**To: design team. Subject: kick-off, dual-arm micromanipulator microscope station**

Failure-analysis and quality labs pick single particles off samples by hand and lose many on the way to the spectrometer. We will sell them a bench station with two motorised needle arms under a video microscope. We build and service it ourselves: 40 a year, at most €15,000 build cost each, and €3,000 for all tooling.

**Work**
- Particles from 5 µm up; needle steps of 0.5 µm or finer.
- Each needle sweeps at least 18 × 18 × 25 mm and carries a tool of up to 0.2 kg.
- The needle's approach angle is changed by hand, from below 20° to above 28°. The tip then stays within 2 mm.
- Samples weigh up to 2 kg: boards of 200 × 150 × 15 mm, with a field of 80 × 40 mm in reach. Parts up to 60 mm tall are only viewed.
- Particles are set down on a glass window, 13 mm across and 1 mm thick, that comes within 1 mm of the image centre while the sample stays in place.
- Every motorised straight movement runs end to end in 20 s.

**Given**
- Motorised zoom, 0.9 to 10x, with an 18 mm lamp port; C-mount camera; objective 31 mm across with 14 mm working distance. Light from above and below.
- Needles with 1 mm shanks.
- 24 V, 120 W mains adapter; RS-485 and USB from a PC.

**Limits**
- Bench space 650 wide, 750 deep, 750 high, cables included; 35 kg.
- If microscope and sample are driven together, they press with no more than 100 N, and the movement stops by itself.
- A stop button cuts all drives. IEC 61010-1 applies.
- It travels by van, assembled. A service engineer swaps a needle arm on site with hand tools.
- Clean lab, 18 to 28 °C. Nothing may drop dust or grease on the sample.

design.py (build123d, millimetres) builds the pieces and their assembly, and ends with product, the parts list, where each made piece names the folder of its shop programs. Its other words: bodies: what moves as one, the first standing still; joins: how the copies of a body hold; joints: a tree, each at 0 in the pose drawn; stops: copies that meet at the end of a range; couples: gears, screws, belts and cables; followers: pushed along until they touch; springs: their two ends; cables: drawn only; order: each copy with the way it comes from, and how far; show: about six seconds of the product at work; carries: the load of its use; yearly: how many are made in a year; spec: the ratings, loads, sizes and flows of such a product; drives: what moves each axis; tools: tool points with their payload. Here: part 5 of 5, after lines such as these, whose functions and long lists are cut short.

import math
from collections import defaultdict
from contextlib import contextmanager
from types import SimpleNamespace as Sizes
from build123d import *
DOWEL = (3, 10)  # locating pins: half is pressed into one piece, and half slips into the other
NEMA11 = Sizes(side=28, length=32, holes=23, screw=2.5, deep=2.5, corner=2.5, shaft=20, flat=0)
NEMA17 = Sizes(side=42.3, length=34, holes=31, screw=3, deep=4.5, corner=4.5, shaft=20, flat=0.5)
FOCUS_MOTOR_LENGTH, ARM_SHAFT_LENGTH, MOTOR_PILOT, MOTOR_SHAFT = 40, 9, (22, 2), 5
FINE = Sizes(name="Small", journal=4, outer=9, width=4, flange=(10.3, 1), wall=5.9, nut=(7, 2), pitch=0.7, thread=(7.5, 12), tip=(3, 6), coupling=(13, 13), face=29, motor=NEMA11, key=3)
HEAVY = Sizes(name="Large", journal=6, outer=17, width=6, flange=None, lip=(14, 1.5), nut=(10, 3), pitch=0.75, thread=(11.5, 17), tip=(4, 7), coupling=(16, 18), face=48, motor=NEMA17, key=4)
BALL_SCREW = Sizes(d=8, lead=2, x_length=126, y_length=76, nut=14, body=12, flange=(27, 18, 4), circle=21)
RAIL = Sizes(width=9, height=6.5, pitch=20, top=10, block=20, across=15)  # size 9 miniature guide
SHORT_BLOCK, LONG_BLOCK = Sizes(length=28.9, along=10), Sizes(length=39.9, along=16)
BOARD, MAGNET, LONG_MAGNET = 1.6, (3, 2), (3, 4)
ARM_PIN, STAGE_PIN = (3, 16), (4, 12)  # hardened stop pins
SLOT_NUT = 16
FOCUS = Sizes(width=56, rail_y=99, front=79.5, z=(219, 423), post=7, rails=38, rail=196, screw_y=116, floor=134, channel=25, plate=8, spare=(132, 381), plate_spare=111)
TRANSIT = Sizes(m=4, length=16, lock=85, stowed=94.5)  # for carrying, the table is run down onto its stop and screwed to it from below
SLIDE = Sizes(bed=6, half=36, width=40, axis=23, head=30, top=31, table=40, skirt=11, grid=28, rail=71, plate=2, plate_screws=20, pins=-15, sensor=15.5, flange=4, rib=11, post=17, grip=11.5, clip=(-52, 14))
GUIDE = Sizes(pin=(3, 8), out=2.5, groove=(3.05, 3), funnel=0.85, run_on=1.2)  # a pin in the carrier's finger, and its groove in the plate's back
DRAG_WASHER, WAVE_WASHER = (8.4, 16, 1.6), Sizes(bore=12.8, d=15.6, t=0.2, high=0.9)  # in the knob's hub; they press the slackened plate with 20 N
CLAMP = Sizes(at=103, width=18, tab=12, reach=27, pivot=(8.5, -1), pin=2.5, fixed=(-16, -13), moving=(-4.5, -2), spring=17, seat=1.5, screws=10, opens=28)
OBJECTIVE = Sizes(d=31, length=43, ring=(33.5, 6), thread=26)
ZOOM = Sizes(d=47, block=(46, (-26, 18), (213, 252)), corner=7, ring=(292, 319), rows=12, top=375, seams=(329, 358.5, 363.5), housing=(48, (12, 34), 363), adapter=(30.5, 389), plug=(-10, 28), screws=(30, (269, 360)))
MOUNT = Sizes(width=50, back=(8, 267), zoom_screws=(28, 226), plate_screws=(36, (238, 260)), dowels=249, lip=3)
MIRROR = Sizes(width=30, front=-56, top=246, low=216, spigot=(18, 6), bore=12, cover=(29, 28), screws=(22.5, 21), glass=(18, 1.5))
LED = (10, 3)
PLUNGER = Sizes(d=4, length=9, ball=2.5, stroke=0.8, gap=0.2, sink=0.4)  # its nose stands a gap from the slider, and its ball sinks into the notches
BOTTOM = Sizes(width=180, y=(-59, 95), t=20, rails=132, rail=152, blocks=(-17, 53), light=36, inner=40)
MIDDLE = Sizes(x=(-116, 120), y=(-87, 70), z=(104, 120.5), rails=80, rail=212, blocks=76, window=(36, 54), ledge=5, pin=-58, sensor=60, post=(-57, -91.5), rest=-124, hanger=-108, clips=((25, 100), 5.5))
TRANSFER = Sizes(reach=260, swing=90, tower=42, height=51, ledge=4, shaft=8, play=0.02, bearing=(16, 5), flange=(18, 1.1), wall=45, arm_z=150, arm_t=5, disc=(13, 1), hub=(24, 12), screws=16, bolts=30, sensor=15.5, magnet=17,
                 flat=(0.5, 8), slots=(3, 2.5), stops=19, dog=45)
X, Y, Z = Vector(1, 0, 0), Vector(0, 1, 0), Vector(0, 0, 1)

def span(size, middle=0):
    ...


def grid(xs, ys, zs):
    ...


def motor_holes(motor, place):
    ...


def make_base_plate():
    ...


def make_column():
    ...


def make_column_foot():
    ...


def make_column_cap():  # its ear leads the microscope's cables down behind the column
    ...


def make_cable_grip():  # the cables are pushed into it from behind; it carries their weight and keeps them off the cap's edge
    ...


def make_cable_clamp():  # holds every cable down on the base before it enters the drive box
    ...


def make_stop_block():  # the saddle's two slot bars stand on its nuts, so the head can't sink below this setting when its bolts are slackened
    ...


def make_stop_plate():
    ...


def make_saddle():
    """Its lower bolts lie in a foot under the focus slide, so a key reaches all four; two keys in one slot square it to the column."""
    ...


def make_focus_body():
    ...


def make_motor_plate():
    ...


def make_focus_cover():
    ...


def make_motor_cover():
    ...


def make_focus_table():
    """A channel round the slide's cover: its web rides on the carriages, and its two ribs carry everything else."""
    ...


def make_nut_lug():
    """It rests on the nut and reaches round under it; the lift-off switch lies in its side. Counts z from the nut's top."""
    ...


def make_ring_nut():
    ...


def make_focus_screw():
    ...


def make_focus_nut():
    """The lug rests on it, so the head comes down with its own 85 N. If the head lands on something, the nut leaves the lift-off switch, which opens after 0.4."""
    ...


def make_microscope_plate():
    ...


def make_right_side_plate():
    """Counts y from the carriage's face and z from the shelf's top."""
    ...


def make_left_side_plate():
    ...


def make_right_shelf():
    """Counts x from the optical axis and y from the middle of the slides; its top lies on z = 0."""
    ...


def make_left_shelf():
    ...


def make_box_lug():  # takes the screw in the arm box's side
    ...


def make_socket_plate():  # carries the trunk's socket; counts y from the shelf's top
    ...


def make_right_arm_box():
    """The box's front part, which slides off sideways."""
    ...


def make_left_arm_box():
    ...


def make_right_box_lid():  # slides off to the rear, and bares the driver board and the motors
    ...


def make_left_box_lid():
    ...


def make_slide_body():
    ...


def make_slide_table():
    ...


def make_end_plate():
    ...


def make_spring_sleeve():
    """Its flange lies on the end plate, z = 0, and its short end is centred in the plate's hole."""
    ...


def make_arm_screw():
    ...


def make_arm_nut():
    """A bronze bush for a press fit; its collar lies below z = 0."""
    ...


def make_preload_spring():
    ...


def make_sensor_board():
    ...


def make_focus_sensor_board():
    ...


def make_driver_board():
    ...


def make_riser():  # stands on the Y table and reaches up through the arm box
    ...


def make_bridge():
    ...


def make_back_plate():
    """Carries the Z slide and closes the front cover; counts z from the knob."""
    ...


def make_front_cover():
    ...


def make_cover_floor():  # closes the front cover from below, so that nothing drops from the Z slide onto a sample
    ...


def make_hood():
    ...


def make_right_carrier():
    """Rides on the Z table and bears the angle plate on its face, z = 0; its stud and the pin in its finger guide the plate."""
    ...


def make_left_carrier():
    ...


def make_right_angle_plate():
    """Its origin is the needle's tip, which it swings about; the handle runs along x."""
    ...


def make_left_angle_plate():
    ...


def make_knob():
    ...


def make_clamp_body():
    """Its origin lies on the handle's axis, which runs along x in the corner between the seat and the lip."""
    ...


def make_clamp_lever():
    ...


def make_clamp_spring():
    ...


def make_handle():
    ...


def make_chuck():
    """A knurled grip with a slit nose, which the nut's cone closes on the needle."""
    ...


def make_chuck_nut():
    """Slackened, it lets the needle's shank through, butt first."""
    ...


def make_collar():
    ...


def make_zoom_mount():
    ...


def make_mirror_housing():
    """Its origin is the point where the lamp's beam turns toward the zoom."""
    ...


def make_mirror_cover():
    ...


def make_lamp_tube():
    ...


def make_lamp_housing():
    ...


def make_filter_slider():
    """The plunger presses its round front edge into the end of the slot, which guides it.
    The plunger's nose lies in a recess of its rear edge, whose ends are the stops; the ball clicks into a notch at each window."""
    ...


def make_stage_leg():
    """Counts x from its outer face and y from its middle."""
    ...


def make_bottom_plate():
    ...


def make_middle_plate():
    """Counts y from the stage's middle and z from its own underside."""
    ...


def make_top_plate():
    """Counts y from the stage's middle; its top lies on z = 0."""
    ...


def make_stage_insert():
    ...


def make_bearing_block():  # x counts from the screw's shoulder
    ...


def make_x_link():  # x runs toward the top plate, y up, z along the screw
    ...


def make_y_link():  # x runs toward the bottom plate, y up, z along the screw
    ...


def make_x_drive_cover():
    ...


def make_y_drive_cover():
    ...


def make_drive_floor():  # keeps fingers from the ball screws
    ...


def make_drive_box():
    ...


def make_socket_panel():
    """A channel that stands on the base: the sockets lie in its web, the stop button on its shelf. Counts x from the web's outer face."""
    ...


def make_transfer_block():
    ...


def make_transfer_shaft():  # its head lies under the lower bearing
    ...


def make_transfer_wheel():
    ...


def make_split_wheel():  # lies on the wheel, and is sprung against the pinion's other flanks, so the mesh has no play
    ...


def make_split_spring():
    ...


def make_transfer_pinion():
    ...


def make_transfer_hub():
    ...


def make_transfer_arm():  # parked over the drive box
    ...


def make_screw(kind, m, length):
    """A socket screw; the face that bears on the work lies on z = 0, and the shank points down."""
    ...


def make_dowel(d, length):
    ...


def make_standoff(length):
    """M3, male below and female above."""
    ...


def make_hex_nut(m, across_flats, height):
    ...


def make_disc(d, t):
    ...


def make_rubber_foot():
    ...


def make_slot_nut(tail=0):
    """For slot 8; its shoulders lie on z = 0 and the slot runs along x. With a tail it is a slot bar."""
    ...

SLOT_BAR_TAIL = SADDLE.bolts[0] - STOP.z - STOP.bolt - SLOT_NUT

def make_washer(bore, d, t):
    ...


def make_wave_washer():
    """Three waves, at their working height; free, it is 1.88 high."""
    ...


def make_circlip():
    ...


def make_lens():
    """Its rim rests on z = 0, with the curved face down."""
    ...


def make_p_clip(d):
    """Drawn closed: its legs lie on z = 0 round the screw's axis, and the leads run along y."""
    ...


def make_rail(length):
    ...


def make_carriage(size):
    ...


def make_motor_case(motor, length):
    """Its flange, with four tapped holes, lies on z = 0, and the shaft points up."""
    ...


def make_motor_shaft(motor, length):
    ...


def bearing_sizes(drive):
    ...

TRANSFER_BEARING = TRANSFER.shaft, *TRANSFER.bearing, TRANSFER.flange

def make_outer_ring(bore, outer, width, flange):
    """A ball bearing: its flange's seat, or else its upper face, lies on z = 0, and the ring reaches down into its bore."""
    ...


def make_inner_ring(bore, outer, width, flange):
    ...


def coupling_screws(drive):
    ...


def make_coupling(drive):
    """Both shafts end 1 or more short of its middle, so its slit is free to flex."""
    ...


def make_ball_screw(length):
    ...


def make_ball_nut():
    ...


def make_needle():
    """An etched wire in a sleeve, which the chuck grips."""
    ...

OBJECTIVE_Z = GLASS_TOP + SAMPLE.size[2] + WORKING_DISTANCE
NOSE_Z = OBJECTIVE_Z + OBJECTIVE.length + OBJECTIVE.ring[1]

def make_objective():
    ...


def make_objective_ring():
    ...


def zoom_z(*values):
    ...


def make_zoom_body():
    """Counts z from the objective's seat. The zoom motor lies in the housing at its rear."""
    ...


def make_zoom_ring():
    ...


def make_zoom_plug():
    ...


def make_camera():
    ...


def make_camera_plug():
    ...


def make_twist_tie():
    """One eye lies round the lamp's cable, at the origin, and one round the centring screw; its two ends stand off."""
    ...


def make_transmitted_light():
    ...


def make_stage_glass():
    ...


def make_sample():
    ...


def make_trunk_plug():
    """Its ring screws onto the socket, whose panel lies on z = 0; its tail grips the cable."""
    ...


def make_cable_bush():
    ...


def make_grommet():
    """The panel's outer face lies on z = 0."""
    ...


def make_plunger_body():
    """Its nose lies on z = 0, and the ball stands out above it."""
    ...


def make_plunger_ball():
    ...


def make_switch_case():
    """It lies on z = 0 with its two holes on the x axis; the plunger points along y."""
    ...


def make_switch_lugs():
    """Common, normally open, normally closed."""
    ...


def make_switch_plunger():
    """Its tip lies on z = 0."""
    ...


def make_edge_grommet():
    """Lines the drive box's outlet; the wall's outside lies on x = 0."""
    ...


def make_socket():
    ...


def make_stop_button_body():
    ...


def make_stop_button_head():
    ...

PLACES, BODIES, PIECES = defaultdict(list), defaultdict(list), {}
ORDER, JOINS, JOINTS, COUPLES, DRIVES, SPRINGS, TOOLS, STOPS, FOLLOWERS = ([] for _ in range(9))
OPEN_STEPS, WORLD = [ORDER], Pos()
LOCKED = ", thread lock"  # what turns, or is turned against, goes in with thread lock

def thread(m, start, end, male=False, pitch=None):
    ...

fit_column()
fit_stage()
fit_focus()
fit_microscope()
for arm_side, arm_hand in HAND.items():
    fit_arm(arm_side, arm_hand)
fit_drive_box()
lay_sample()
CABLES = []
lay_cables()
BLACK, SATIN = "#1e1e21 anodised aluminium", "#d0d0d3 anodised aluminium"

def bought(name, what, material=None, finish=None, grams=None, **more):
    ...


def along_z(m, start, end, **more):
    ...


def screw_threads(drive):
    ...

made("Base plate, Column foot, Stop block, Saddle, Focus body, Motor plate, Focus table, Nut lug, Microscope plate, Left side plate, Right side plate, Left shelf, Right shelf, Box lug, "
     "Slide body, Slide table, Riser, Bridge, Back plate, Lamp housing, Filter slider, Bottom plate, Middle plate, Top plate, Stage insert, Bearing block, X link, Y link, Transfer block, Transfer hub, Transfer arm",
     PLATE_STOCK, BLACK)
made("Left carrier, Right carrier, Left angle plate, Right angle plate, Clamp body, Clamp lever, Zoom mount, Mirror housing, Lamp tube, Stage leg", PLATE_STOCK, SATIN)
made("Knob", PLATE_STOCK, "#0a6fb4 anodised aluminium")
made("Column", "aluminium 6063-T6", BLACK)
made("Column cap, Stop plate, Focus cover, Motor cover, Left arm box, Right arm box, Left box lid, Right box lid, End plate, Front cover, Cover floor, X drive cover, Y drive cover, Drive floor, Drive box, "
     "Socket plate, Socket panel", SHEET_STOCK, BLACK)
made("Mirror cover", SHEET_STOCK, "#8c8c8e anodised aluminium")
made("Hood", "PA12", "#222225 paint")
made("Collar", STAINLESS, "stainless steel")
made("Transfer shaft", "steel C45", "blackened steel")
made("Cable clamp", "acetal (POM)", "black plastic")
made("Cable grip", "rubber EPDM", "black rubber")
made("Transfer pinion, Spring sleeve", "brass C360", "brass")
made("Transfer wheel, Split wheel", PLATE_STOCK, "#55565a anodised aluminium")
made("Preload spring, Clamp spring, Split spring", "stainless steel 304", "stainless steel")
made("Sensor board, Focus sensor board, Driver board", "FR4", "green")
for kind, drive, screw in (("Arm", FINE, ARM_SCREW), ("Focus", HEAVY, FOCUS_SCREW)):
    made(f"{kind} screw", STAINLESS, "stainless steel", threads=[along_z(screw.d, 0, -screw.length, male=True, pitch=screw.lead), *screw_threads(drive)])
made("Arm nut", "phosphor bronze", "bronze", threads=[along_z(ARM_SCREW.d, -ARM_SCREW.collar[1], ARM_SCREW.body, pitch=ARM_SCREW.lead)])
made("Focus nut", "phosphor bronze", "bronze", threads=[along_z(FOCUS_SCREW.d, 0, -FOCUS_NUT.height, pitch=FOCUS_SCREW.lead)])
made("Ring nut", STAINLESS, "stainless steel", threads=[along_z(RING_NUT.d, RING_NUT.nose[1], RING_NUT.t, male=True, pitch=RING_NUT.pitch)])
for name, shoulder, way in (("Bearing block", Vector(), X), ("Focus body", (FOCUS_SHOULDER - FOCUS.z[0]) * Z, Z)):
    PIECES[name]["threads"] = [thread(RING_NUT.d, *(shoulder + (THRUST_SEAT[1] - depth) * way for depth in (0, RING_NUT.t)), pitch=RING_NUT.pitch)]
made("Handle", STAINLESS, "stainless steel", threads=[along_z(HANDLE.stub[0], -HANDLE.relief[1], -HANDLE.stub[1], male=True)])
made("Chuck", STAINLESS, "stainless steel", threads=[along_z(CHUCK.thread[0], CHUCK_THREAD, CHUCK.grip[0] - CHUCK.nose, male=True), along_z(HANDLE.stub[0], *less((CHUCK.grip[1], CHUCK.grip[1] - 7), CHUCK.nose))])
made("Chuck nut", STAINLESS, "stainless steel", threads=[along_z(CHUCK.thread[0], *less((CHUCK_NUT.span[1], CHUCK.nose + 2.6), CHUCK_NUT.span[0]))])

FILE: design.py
for kind, length in (("Arm", SLIDE.rail), ("Focus", FOCUS.rail), ("Stage X", MIDDLE.rail), ("Stage Y", BOTTOM.rail)):
    bought(f"{kind} rail", "profile rail and carriage miniature 9, " + ("long, 2.55 kN" if kind == "Arm" else "standard, 1.86 kN") + ", precision class, preloaded", "bearing steel", "ground steel", round(0.38 * length))
for name, rail, size, grams in (("Arm carriage", "Arm rail", LONG_BLOCK, 26), ("Short carriage", "Focus rail", SHORT_BLOCK, 16)):
    holes = [thread(3, spot, Vector(spot) - 3 * Z) for spot in grid(span(size.along), span(RAIL.across), [RAIL.top])]
    bought(name, PIECES[rail]["bought"], "bearing steel", "ground steel", grams, threads=holes)
for kind, size, what, grams in (("Arm", NEMA11, f"11, 28 x 32, round shaft 5 cut to {ARM_SHAFT_LENGTH}, 0.06 N m, 0.67 A", 105), ("Transfer", NEMA11, "11, 28 x 32, round shaft 5, 0.06 N m, 0.67 A", 105),
                                ("Stage", NEMA17, "17, 42 x 34, D shaft 5 x 20, 0.26 N m, 1.3 A", 215), ("Focus", NEMA17, "17, 42 x 40, D shaft 5 x 20, 0.42 N m, 1.5 A", 275)):
    holes = [thread(size.screw, spot, spot - size.deep * Z) for spot in motor_holes(size, WORLD)]
    bought(f"{kind} motor case", f"NEMA stepper motor {what}", "steel", "black paint", grams, threads=holes)
    bought(f"{kind} motor shaft", f"NEMA stepper motor {what}", "steel", "steel")
for kind, what in (("Small", "flanged ball bearing F684ZZ, 4 x 9 x 4"), ("Transfer", "flanged ball bearing F688ZZ, 8 x 16 x 5"),
                   ("Large", "angular-contact ball bearing 706A, 6 x 17 x 6, of a pair matched back to back, 730 N thrust")):
    for ring in ("outer", "inner"):
        bought(f"{kind} bearing {ring} ring", what, "bearing steel", "ground steel")
for drive, nut, grams in ((FINE, "M4", 4), (HEAVY, "M6x0.75", 9)):
    holes = [thread(3, (drive.coupling[0] / 2, 0, z), (d / 2, 0, z)) for z, d in zip(coupling_screws(drive), (drive.tip[0], MOTOR_SHAFT))]
    bought(f"{drive.name} coupling", f"slit shaft coupling {drive.coupling[0]} x {drive.coupling[1]}, bores {drive.tip[0]} and {MOTOR_SHAFT}", "aluminium", "aluminium", grams, threads=holes)
    bought(f"{drive.name} lock nut{LOCKED}", f"ISO4035 {nut}")
for axis, length in (("X", BALL_SCREW.x_length), ("Y", BALL_SCREW.y_length)):
    what = f"ball screw and nut 8 x 2, thread {length} long, 1.3 kN, class C5, preloaded by oversize balls to no axial play, ends machined to order"
    bought(f"{axis} ball screw", what, "steel", "ground steel", threads=screw_threads(HEAVY))
    bought(f"{axis} ball nut", what, "steel", "ground steel")
for name, (d, length) in (("Stop pin", ARM_PIN), ("Stage pin", STAGE_PIN)):
    bought(name, f"hardened dowel pin {d} m6 x {length}, steel, ISO 8734", "hardened steel, 60 HRC", "ground steel")
bought("Guide pin", "ISO2338 {}x{}".format(*GUIDE.pin))
bought("Dowel", "ISO2338 {}x{}".format(*DOWEL))
bought("Circlip", "shaft circlip DIN 471 12 x 1, groove 11.5 x 1.1", "spring steel", "blackened spring steel", 0.5)
bought("Wave washer", "wave spring washer for bearing 625, 15.6 x 12.8 x 0.2, 20 N", "spring steel", "bright steel", 0.1, flexible=True)
bought("Drag washer", "PTFE washer 8.4 x 16 x 1.6", "PTFE", "white plastic", 0.5)
for size in (3, 5, 6):
    bought(f"P-clip {size}", f"nylon P-clip {size} mm, 8 wide, M3, black", "PA6", "black plastic", 0.4, flexible=True)
bought("Clamp pin", "ISO2338 2.5x18")
bought("Transit screw", f"ISO4762 M{TRANSIT.m}x{TRANSIT.length}", finish="stainless steel")
SWITCH_UNIT = "subminiature microswitch 20 x 10 x 6.4, pin plunger, solder lugs, gold contacts, 30 V 0.1 A"
bought("Lift-off switch", SWITCH_UNIT, "PBT", "black plastic", 1.3)
bought("Lift-off switch lugs", SWITCH_UNIT, "brass", "brass", 0.28)
bought("Lift-off switch plunger", SWITCH_UNIT, "PBT", "red plastic", 0.02)
bought("Twist tie", "wire twist tie 1 x 60, white", "PVC", "white plastic", 0.1)
bought("Magnet", "MAGNET 3x2")
bought("Long magnet", "MAGNET 3x4")
PLUNGER_UNIT = "ball plunger M4 x 9, slot, steel, 4 to 9 N"
bought(f"Plunger body{LOCKED}", PLUNGER_UNIT, "mild steel", "blackened steel", 0.7, threads=[along_z(PLUNGER.d, -PLUNGER.length, 0, male=True)])
bought("Plunger ball", PLUNGER_UNIT, "hardened steel", "ground steel")
bought("Rubber foot", "rubber foot 40 x 25 with stud M8 x 12", "rubber", "black rubber", 45, threads=[along_z(8, 0, 12, male=True)])
bought("Slot nut", "slot nut M6 for slot 8", "steel", "zinc steel", threads=[along_z(6, 1.2, -5.4)])
bought("Slot bar", f"slot bar M6 for slot 8, cut to {SLOT_NUT + SLOT_BAR_TAIL}", "steel", "blackened steel", threads=[along_z(6, 1.2, -5.4)])
bought("Needle", "tungsten probe needle, 1 mm shank, 1 um tip", "tungsten", "steel", 0.2)

ZOOM_UNIT, OBJECTIVE_UNIT, CAMERA_UNIT = "motorised zoom lens 0.9 to 10x with geared stepper motor, 24 V 0.3 A", "microscope objective 5x, working distance 14", "colour CCD camera, C-mount, USB, 5 V 2 W"
OBJECTIVE_PITCH, C_MOUNT = 25.4 / 36, {"m": 25.4, "pitch": 25.4 / 32}
ZOOM_TOP, ZOOM_LOW = zoom_z(ZOOM.adapter[1], ZOOM.block[2][0])
ZOOM_THREADS = [along_z(OBJECTIVE.thread, 0, 6, pitch=OBJECTIVE_PITCH), along_z(start=ZOOM_TOP, end=ZOOM_TOP - 5, **C_MOUNT),
                thread(3, *grid([0], [ZOOM.block[1][0] + MIRROR.spigot[1] / 2], (ZOOM_LOW, ZOOM_LOW + 4))),
                *[thread(4, spot, Vector(spot) - 10 * Y) for spot in grid(span(MOUNT.zoom_screws[0]), [ZOOM.block[1][1]], zoom_z(MOUNT.zoom_screws[1]))]]
bought("Zoom body", ZOOM_UNIT, "aluminium", SATIN, 620, threads=ZOOM_THREADS)
bought("Zoom ring", ZOOM_UNIT, "aluminium", "#8d97a8 anodised aluminium", 30)
bought("Zoom plug", ZOOM_UNIT, "brass", "nickel", 12)
bought("Objective", OBJECTIVE_UNIT, "brass", "chrome", 170, threads=[along_z(OBJECTIVE.thread, NOSE_Z - OBJECTIVE_Z, NOSE_Z - OBJECTIVE_Z + 5, male=True, pitch=OBJECTIVE_PITCH)])
bought("Objective ring", OBJECTIVE_UNIT, "aluminium", BLACK, 3)
bought("Camera", CAMERA_UNIT, "aluminium", "#2b2b2b paint", 55, threads=[along_z(start=0, end=-4, male=True, **C_MOUNT)])
bought("Camera plug", CAMERA_UNIT, "PVC", "black plastic", 8)
bought("Mirror", "front-surface glass mirror 18 x 1.5", "glass", "chrome", 1)
bought("Collector lens", "plano-convex glass lens 12, focal length 15", "glass", "clear", 0.9)
bought("Lamp LED", "white LED module 24 V 1 W on a 10 mm aluminium core", "aluminium", "white plastic", 1)
bought("Transmitted light", "white LED spot lamp 24 V 2 W with condenser", "aluminium", BLACK, 45)
bought("Stage glass", "opal glass stage plate 100 x 60 x 4, corners rounded to 5", "glass", "#e9eeee opal", 60)
bought("Receiving disc", "glass window 13 x 1", "glass", "clear", 0.3)
bought("Sample", "sample block", "rubber", "#3a3836 rubber", 6, prop=True)

PANEL_THREAD = {"m": 16, "pitch": 1.5}
bought("Panel nut", "panel lock nut M16 x 1.5, 19 across flats", "brass", "nickel", 3, threads=[along_z(start=0, end=3, **PANEL_THREAD)])
bought("Trunk socket", "circular panel socket 16 mm, 4 pins, keyed, 125 V, 5 A", "zinc", "nickel", 12, threads=[along_z(start=0, end=-9, male=True, **PANEL_THREAD), along_z(16, 2.5, 9, male=True, pitch=0.75)])
bought("Trunk plug", "circular cable plug 16 mm, 4 pins, keyed, with a cord grip for 9 mm, 125 V, 5 A", "zinc", "nickel", 30, threads=[along_z(16, 3, 9.5, pitch=0.75)])
bought("Cable bush", "rubber sleeving 5.5 x 3.8, cut to 36", "rubber", "black rubber")
bought("Grommet", "rubber grommet for a 6 mm hole, 6 x 4, 1.5 mm panel", "rubber", "black rubber", 0.2, flexible=True)
bought("Edge grommet", "rubber edge grommet strip for 1.2 sheet", "rubber", "black rubber")
for name, what in (("Supply socket", "2 pins, 125 V, 7 A"), ("Bus socket", "3 pins, 125 V, 7 A"), ("Camera socket", "USB feed-through, 5 V, 1.5 A")):
    bought(name, f"circular panel socket 16 mm, {what}", "zinc", "nickel", 12, threads=[along_z(start=0, end=-9, male=True, **PANEL_THREAD)])
STOP_UNIT = "emergency stop button 16 mm, 30 mm head, twist release, 1 NC, 24 V 5 A"
bought("Stop button body", STOP_UNIT, "PA6", "yellow plastic", 15, threads=[along_z(start=0, end=-10, male=True, **PANEL_THREAD)])
bought("Stop button head", STOP_UNIT, "PA6", "red plastic", 8)


def placed(name, piece):
    return [place * piece for place in PLACES[name]]


if __name__ == "__main__":
    assembly = Compound(children=[
        *placed("Base plate", make_base_plate()),  # Base plate
        *placed("Column", make_column()),  # Column
        *placed("Column foot", make_column_foot()),  # Column foot
        *placed("Column cap", make_column_cap()),  # Column cap
        *placed("Cable grip", make_cable_grip()),  # Cable grip
        *placed("Stop block", make_stop_block()),  # Stop block
        *placed("Saddle", make_saddle()),  # Saddle
        *placed("Stop plate", make_stop_plate()),  # Stop plate
        *placed("Stage leg", make_stage_leg()),  # Stage leg
        *placed("Bottom plate", make_bottom_plate()),  # Bottom plate
        *placed("Sensor board", make_sensor_board()),  # Sensor board
        *placed("Y link", make_y_link()),  # Y link
        *placed("Middle plate", make_middle_plate()),  # Middle plate
        *placed("Bearing block", make_bearing_block()),  # Bearing block
        *placed("Ring nut", make_ring_nut()),  # Ring nut
        *placed("Top plate", make_top_plate()),  # Top plate
        *placed("X link", make_x_link()),  # X link
        *placed("Y drive cover", make_y_drive_cover()),  # Y drive cover
        *placed("X drive cover", make_x_drive_cover()),  # X drive cover
        *placed("Drive floor", make_drive_floor()),  # Drive floor
        *placed("Stage insert", make_stage_insert()),  # Stage insert
        *placed("Focus body", make_focus_body()),  # Focus body
        *placed("Focus sensor board", make_focus_sensor_board()),  # Focus sensor board
        *placed("Nut lug", make_nut_lug()),  # Nut lug
        *placed("Focus nut", make_focus_nut()),  # Focus nut
        *placed("Focus table", make_focus_table()),  # Focus table
        *placed("Focus screw", make_focus_screw()),  # Focus screw
        *placed("Motor plate", make_motor_plate()),  # Motor plate
        *placed("Motor cover", make_motor_cover()),  # Motor cover
        *placed("Focus cover", make_focus_cover()),  # Focus cover
        *placed("Left side plate", make_left_side_plate()),  # Left side plate
        *placed("Right side plate", make_right_side_plate()),  # Right side plate
        *placed("Zoom mount", make_zoom_mount()),  # Zoom mount
        *placed("Microscope plate", make_microscope_plate()),  # Microscope plate
        *placed("Mirror housing", make_mirror_housing()),  # Mirror housing
        *placed("Mirror cover", make_mirror_cover()),  # Mirror cover
        *placed("Lamp tube", make_lamp_tube()),  # Lamp tube
        *placed("Lamp housing", make_lamp_housing()),  # Lamp housing
        *placed("Filter slider", make_filter_slider()),  # Filter slider
        *placed("Left shelf", make_left_shelf()),  # Left shelf
        *placed("Driver board", make_driver_board()),  # Driver board
        *placed("Slide body", make_slide_body()),  # Slide body
        *placed("Arm screw", make_arm_screw()),  # Arm screw
        *placed("Slide table", make_slide_table()),  # Slide table
        *placed("Arm nut", make_arm_nut()),  # Arm nut
        *placed("Preload spring", make_preload_spring()),  # Preload spring
        *placed("Spring sleeve", make_spring_sleeve()),  # Spring sleeve
        *placed("End plate", make_end_plate()),  # End plate
        *placed("Riser", make_riser()),  # Riser
        *placed("Box lug", make_box_lug()),  # Box lug
        *placed("Bridge", make_bridge()),  # Bridge
        *placed("Back plate", make_back_plate()),  # Back plate
        *placed("Front cover", make_front_cover()),  # Front cover
        *placed("Cover floor", make_cover_floor()),  # Cover floor
        *placed("Hood", make_hood()),  # Hood
        *placed("Left carrier", make_left_carrier()),  # Left carrier
        *placed("Left arm box", make_left_arm_box()),  # Left arm box
        *placed("Left box lid", make_left_box_lid()),  # Left box lid
        *placed("Socket plate", make_socket_plate()),  # Socket plate
        *placed("Left angle plate", make_left_angle_plate()),  # Left angle plate
        *placed("Clamp body", make_clamp_body()),  # Clamp body
        *placed("Clamp spring", make_clamp_spring()),  # Clamp spring
        *placed("Clamp lever", make_clamp_lever()),  # Clamp lever
        *placed("Knob", make_knob()),  # Knob
        *placed("Handle", make_handle()),  # Handle
        *placed("Chuck", make_chuck()),  # Chuck
        *placed("Chuck nut", make_chuck_nut()),  # Chuck nut
        *placed("Collar", make_collar()),  # Collar
        *placed("Right shelf", make_right_shelf()),  # Right shelf
        *placed("Right carrier", make_right_carrier()),  # Right carrier
        *placed("Right arm box", make_right_arm_box()),  # Right arm box
        *placed("Right box lid", make_right_box_lid()),  # Right box lid
        *placed("Right angle plate", make_right_angle_plate()),  # Right angle plate
        *placed("Transfer block", make_transfer_block()),  # Transfer block
        *placed("Transfer shaft", make_transfer_shaft()),  # Transfer shaft
        *placed("Transfer pinion", make_transfer_pinion()),  # Transfer pinion
        *placed("Transfer wheel", make_transfer_wheel()),  # Transfer wheel
        *placed("Split wheel", make_split_wheel()),  # Split wheel
        *placed("Split spring", make_split_spring()),  # Split spring
        *placed("Cable clamp", make_cable_clamp()),  # Cable clamp
        *placed("Socket panel", make_socket_panel()),  # Socket panel
        *placed("Drive box", make_drive_box()),  # Drive box
        *placed("Transfer hub", make_transfer_hub()),  # Transfer hub
        *placed("Transfer arm", make_transfer_arm()),  # Transfer arm
        *placed("Rubber foot", make_rubber_foot()),  # Rubber foot
        *placed("Slot nut", make_slot_nut()),  # Slot nut
        *placed("Slot bar", make_slot_nut(SLOT_BAR_TAIL)),  # Slot bar
        *placed("Dowel", make_dowel(*DOWEL)),  # Dowel
        *placed("P-clip 3", make_p_clip(3)),  # P-clip 3
        *placed("P-clip 5", make_p_clip(5)),  # P-clip 5
        *placed("P-clip 6", make_p_clip(6)),  # P-clip 6
        *placed("Transmitted light", make_transmitted_light()),  # Transmitted light
        *placed("Stage pin", make_dowel(*STAGE_PIN)),  # Stage pin
        *placed("Stage Y rail", make_rail(BOTTOM.rail)),  # Stage Y rail
        *placed("Short carriage", make_carriage(SHORT_BLOCK)),  # Short carriage
        *placed("Magnet", make_dowel(*MAGNET)),  # Magnet
        *placed("Stage X rail", make_rail(MIDDLE.rail)),  # Stage X rail
        *placed("Large bearing outer ring", make_outer_ring(*bearing_sizes(HEAVY))),  # Large bearing outer ring
        *placed("Large bearing inner ring", make_inner_ring(*bearing_sizes(HEAVY))),  # Large bearing inner ring
        *placed("Y ball screw", make_ball_screw(BALL_SCREW.y_length)),  # Y ball screw
        *placed("Y ball nut", make_ball_nut()),  # Y ball nut
        *placed("Large lock nut, thread lock", make_hex_nut(HEAVY.journal, *HEAVY.nut)),  # Large lock nut, thread lock
        *placed("Large coupling", make_coupling(HEAVY)),  # Large coupling
        *placed("Stage motor case", make_motor_case(NEMA17, NEMA17.length)),  # Stage motor case
        *placed("Stage motor shaft", make_motor_shaft(NEMA17, NEMA17.shaft)),  # Stage motor shaft
        *placed("X ball screw", make_ball_screw(BALL_SCREW.x_length)),  # X ball screw
        *placed("X ball nut", make_ball_nut()),  # X ball nut
        *placed("Standoff M3x16", make_standoff(16)),  # Standoff M3x16
        *placed("Standoff M3x11", make_standoff(11)),  # Standoff M3x11
        *placed("Focus rail", make_rail(FOCUS.rail)),  # Focus rail
        *placed("Focus motor case", make_motor_case(NEMA17, FOCUS_MOTOR_LENGTH)),  # Focus motor case
        *placed("Focus motor shaft", make_motor_shaft(NEMA17, NEMA17.shaft)),  # Focus motor shaft
        *placed("Standoff M3x50", make_standoff(50)),  # Standoff M3x50
        *placed("Grommet", make_grommet()),  # Grommet
        *placed("Lift-off switch", make_switch_case()),  # Lift-off switch
        *placed("Lift-off switch lugs", make_switch_lugs()),  # Lift-off switch lugs
        *placed("Lift-off switch plunger", make_switch_plunger()),  # Lift-off switch plunger
        *placed("Transit screw", make_screw("Cap", TRANSIT.m, TRANSIT.length)),  # Transit screw
        *placed("Zoom body", make_zoom_body()),  # Zoom body
        *placed("Zoom ring", make_zoom_ring()),  # Zoom ring
        *placed("Zoom plug", make_zoom_plug()),  # Zoom plug
        *placed("Mirror", make_disc(*MIRROR.glass)),  # Mirror
        *placed("Collector lens", make_lens()),  # Collector lens
        *placed("Plunger body, thread lock", make_plunger_body()),  # Plunger body, thread lock
        *placed("Plunger ball", make_plunger_ball()),  # Plunger ball
        *placed("Lamp LED", make_disc(*LED)),  # Lamp LED
        *placed("Cable bush", make_cable_bush()),  # Cable bush
        *placed("Objective", make_objective()),  # Objective
        *placed("Objective ring", make_objective_ring()),  # Objective ring
        *placed("Camera", make_camera()),  # Camera
        *placed("Camera plug", make_camera_plug()),  # Camera plug
        *placed("Twist tie", make_twist_tie()),  # Twist tie
        *placed("Standoff M3x6", make_standoff(6)),  # Standoff M3x6
        *placed("Arm rail", make_rail(SLIDE.rail)),  # Arm rail
        *placed("Small bearing outer ring", make_outer_ring(*bearing_sizes(FINE))),  # Small bearing outer ring
        *placed("Small bearing inner ring", make_inner_ring(*bearing_sizes(FINE))),  # Small bearing inner ring
        *placed("Small lock nut, thread lock", make_hex_nut(FINE.journal, *FINE.nut)),  # Small lock nut, thread lock
        *placed("Small coupling", make_coupling(FINE)),  # Small coupling
        *placed("Arm motor case", make_motor_case(NEMA11, NEMA11.length)),  # Arm motor case
        *placed("Arm motor shaft", make_motor_shaft(NEMA11, ARM_SHAFT_LENGTH)),  # Arm motor shaft
        *placed("Arm carriage", make_carriage(LONG_BLOCK)),  # Arm carriage
        *placed("Stop pin", make_dowel(*ARM_PIN)),  # Stop pin
        *placed("Standoff M3x70", make_standoff(70)),  # Standoff M3x70
        *placed("Trunk socket", make_socket()),  # Trunk socket
        *placed("Trunk plug", make_trunk_plug()),  # Trunk plug
        *placed("Panel nut", make_hex_nut(16, 19, 3)),  # Panel nut
        *placed("Guide pin", make_dowel(*GUIDE.pin)),  # Guide pin
        *placed("Drag washer", make_washer(*DRAG_WASHER)),  # Drag washer

        *placed("Wave washer", make_wave_washer()),  # Wave washer
        *placed("Clamp pin", make_dowel(CLAMP.pin, CLAMP.width)),  # Clamp pin
        *placed("Needle", make_needle()),  # Needle
        *placed("Transfer bearing outer ring", make_outer_ring(*TRANSFER_BEARING)),  # Transfer bearing outer ring
        *placed("Transfer bearing inner ring", make_inner_ring(*TRANSFER_BEARING)),  # Transfer bearing inner ring
        *placed("Transfer motor case", make_motor_case(NEMA11, NEMA11.length)),  # Transfer motor case
        *placed("Transfer motor shaft", make_motor_shaft(NEMA11, NEMA11.shaft)),  # Transfer motor shaft
        *placed("Long magnet", make_dowel(*LONG_MAGNET)),  # Long magnet
        *placed("Circlip", make_circlip()),  # Circlip
        *placed("Standoff M3x33", make_standoff(33)),  # Standoff M3x33
        *placed("Edge grommet", make_edge_grommet()),  # Edge grommet
        *placed("Stop button body", make_stop_button_body()),  # Stop button body
        *placed("Stop button head", make_stop_button_head()),  # Stop button head
        *placed("Supply socket", make_socket()),  # Supply socket
        *placed("Bus socket", make_socket()),  # Bus socket
        *placed("Camera socket", make_socket()),  # Camera socket
        *placed("Receiving disc", make_disc(*TRANSFER.disc)),  # Receiving disc
        *placed("Stage glass", make_stage_glass()),  # Stage glass
        *placed("Sample", make_sample()),  # Sample
        *placed("Button screw M2.5x6", make_screw("Button", 2.5, 6)),  # Button screw M2.5x6
        *placed("Button screw M2.5x12", make_screw("Button", 2.5, 12)),  # Button screw M2.5x12
        *placed("Button screw M3x6", make_screw("Button", 3, 6)),  # Button screw M3x6
        *placed("Button screw M3x8", make_screw("Button", 3, 8)),  # Button screw M3x8
        *placed("Button screw M3x10", make_screw("Button", 3, 10)),  # Button screw M3x10
        *placed("Button screw M5x16", make_screw("Button", 5, 16)),  # Button screw M5x16
        *placed("Button screw M8x16", make_screw("Button", 8, 16)),  # Button screw M8x16
        *placed("Cap screw M2x5", make_screw("Cap", 2, 5)),  # Cap screw M2x5
        *placed("Cap screw M2x12", make_screw("Cap", 2, 12)),  # Cap screw M2x12
        *placed("Cap screw M2.5x6", make_screw("Cap", 2.5, 6)),  # Cap screw M2.5x6
        *placed("Cap screw M2.5x8", make_screw("Cap", 2.5, 8)),  # Cap screw M2.5x8
        *placed("Cap screw M3x5", make_screw("Cap", 3, 5)),  # Cap screw M3x5
        *placed("Cap screw M3x6", make_screw("Cap", 3, 6)),  # Cap screw M3x6
        *placed("Cap screw M3x8", make_screw("Cap", 3, 8)),  # Cap screw M3x8
        *placed("Cap screw M3x12", make_screw("Cap", 3, 12)),  # Cap screw M3x12
        *placed("Cap screw M3x14", make_screw("Cap", 3, 14)),  # Cap screw M3x14
        *placed("Cap screw M3x18", make_screw("Cap", 3, 18)),  # Cap screw M3x18
        *placed("Cap screw M3x40", make_screw("Cap", 3, 40)),  # Cap screw M3x40
        *placed("Cap screw M4x12", make_screw("Cap", 4, 12)),  # Cap screw M4x12
        *placed("Cap screw M4x16", make_screw("Cap", 4, 16)),  # Cap screw M4x16
        *placed("Cap screw M4x20", make_screw("Cap", 4, 20)),  # Cap screw M4x20
        *placed("Cap screw M5x16", make_screw("Cap", 5, 16)),  # Cap screw M5x16
        *placed("Cap screw M6x18", make_screw("Cap", 6, 18)),  # Cap screw M6x18
        *placed("Cap screw M6x20", make_screw("Cap", 6, 20)),  # Cap screw M6x20
        *placed("Cap screw M6x35", make_screw("Cap", 6, 35)),  # Cap screw M6x35
        *placed("Cap screw M8x30", make_screw("Cap", 8, 30)),  # Cap screw M8x30
        *placed("Countersunk screw M2x5", make_screw("Countersunk", 2, 5)),  # Countersunk screw M2x5
        *placed("Countersunk screw M3x8", make_screw("Countersunk", 3, 8)),  # Countersunk screw M3x8
        *placed("Countersunk screw M3x10", make_screw("Countersunk", 3, 10)),  # Countersunk screw M3x10
        *placed("Countersunk screw M3x12", make_screw("Countersunk", 3, 12)),  # Countersunk screw M3x12
        *placed("Countersunk screw M4x16", make_screw("Countersunk", 4, 16)),  # Countersunk screw M4x16
        *placed("Set screw M3x3, thread lock", make_screw("Set", 3, 3)),  # Set screw M3x3, thread lock
        *placed("Set screw M3x4, thread lock", make_screw("Set", 3, 4)),  # Set screw M3x4, thread lock
        *placed("Set screw M4x4", make_screw("Set", 4, 4)),  # Set screw M4x4
        *placed("Set screw M4x12, thread lock", make_screw("Set", 4, 12)),  # Set screw M4x12, thread lock
        *placed("Set screw M6x30, thread lock", make_screw("Set", 6, 30)),  # Set screw M6x30, thread lock
    ])

product = {
    "name": "Dual-arm micro-sampling station",
    "yearly": 40,
    "pieces": PIECES,
    "bodies": dict(BODIES),
    "joins": JOINS,
    "joints": JOINTS,
    "stops": STOPS,
    "couples": COUPLES,
    "followers": FOLLOWERS,
    "springs": SPRINGS,
    "drives": DRIVES,
    "tools": TOOLS,
    # Rails: 24 V 5 A from the mains adapter (3.3 A with every motor at full current), at the supply socket, through the stop button to all four driver boards.
    # Each board has a 3 A fuse, and makes its own 5 V, 60 mA. Its drivers give 1.6 A a phase at most. Nothing here carries more than 24 V, so there is no earth wire.
    # The camera takes 5 V 0.4 A from the PC at the camera socket. The bus socket carries the PC's RS-485 line to every board.
    # Rear board in the drive box: stage X and Y motors (1.3 A), transfer motor (0.67 A), their three sensor boards, the transmitted light.
    # Front board in the drive box: focus motor (1.5 A) and its sensor board, zoom motor (0.3 A) and its home switch, the coaxial lamp.
    # The focus's lift-off switch lies on that board's third sensor socket, by its common and normally open lugs. When it opens, or its lead breaks,
    # the board stops the focus (within 0.1 mm at full speed), and then only winds the nut up again.
    # Board in each arm box, fed by the arm's trunk cable through a plug and socket: the X, Y and Z motors (0.67 A) and their sensor boards.
    # The two trunks are one ready-made Y harness, with one plug on the front board. The arm boards end the line: their terminators are fitted, and their second bus sockets stay empty.
    # Two jumpers on each board give its address, and its line receiver reads an idle line as a mark.
    # Every wire that carries the 24 V ahead of a board's fuse, in the trunks too, has 0.5 mm2 or more.
    # Each motor has a 3 mm cable of four cores, each sensor board a 2 mm one. The screws lock themselves or lie level, so there are no brakes.
    "cables": CABLES,
    "order": ORDER,
    "show": [
        {"move": {"focus": 35, "stage X": -40, "stage Y": -25, "zoom": -80}, "seconds": 1},
        {"move": {"stage X": 0, "stage Y": 0, "left X": -10, "right X": 10, "left Y": 10, "right Y": -10, "left Z": 9, "right Z": 7}, "seconds": 1},
        {"move": {"focus": 0, "zoom": 60}, "seconds": 0.8},
        {"move": {"left X": 3.5, "right X": -3.2, "left Y": 0, "right Y": 0, "left Z": -3.4, "right Z": -3.9}, "seconds": 1},
        {"move": {"focus": 35, "zoom": 0}, "seconds": 0.8},
        {"move": {"transfer": TRANSFER.swing, "stage X": 30}, "seconds": 1},
        {"move": {"focus": 8}, "seconds": 0.8},
    ],
    "carries": [{"on": ["Stage glass-1"], "newtons": 20}],
    "spec": {"grams": 30000, "volts": 24, "watts": 120},
}
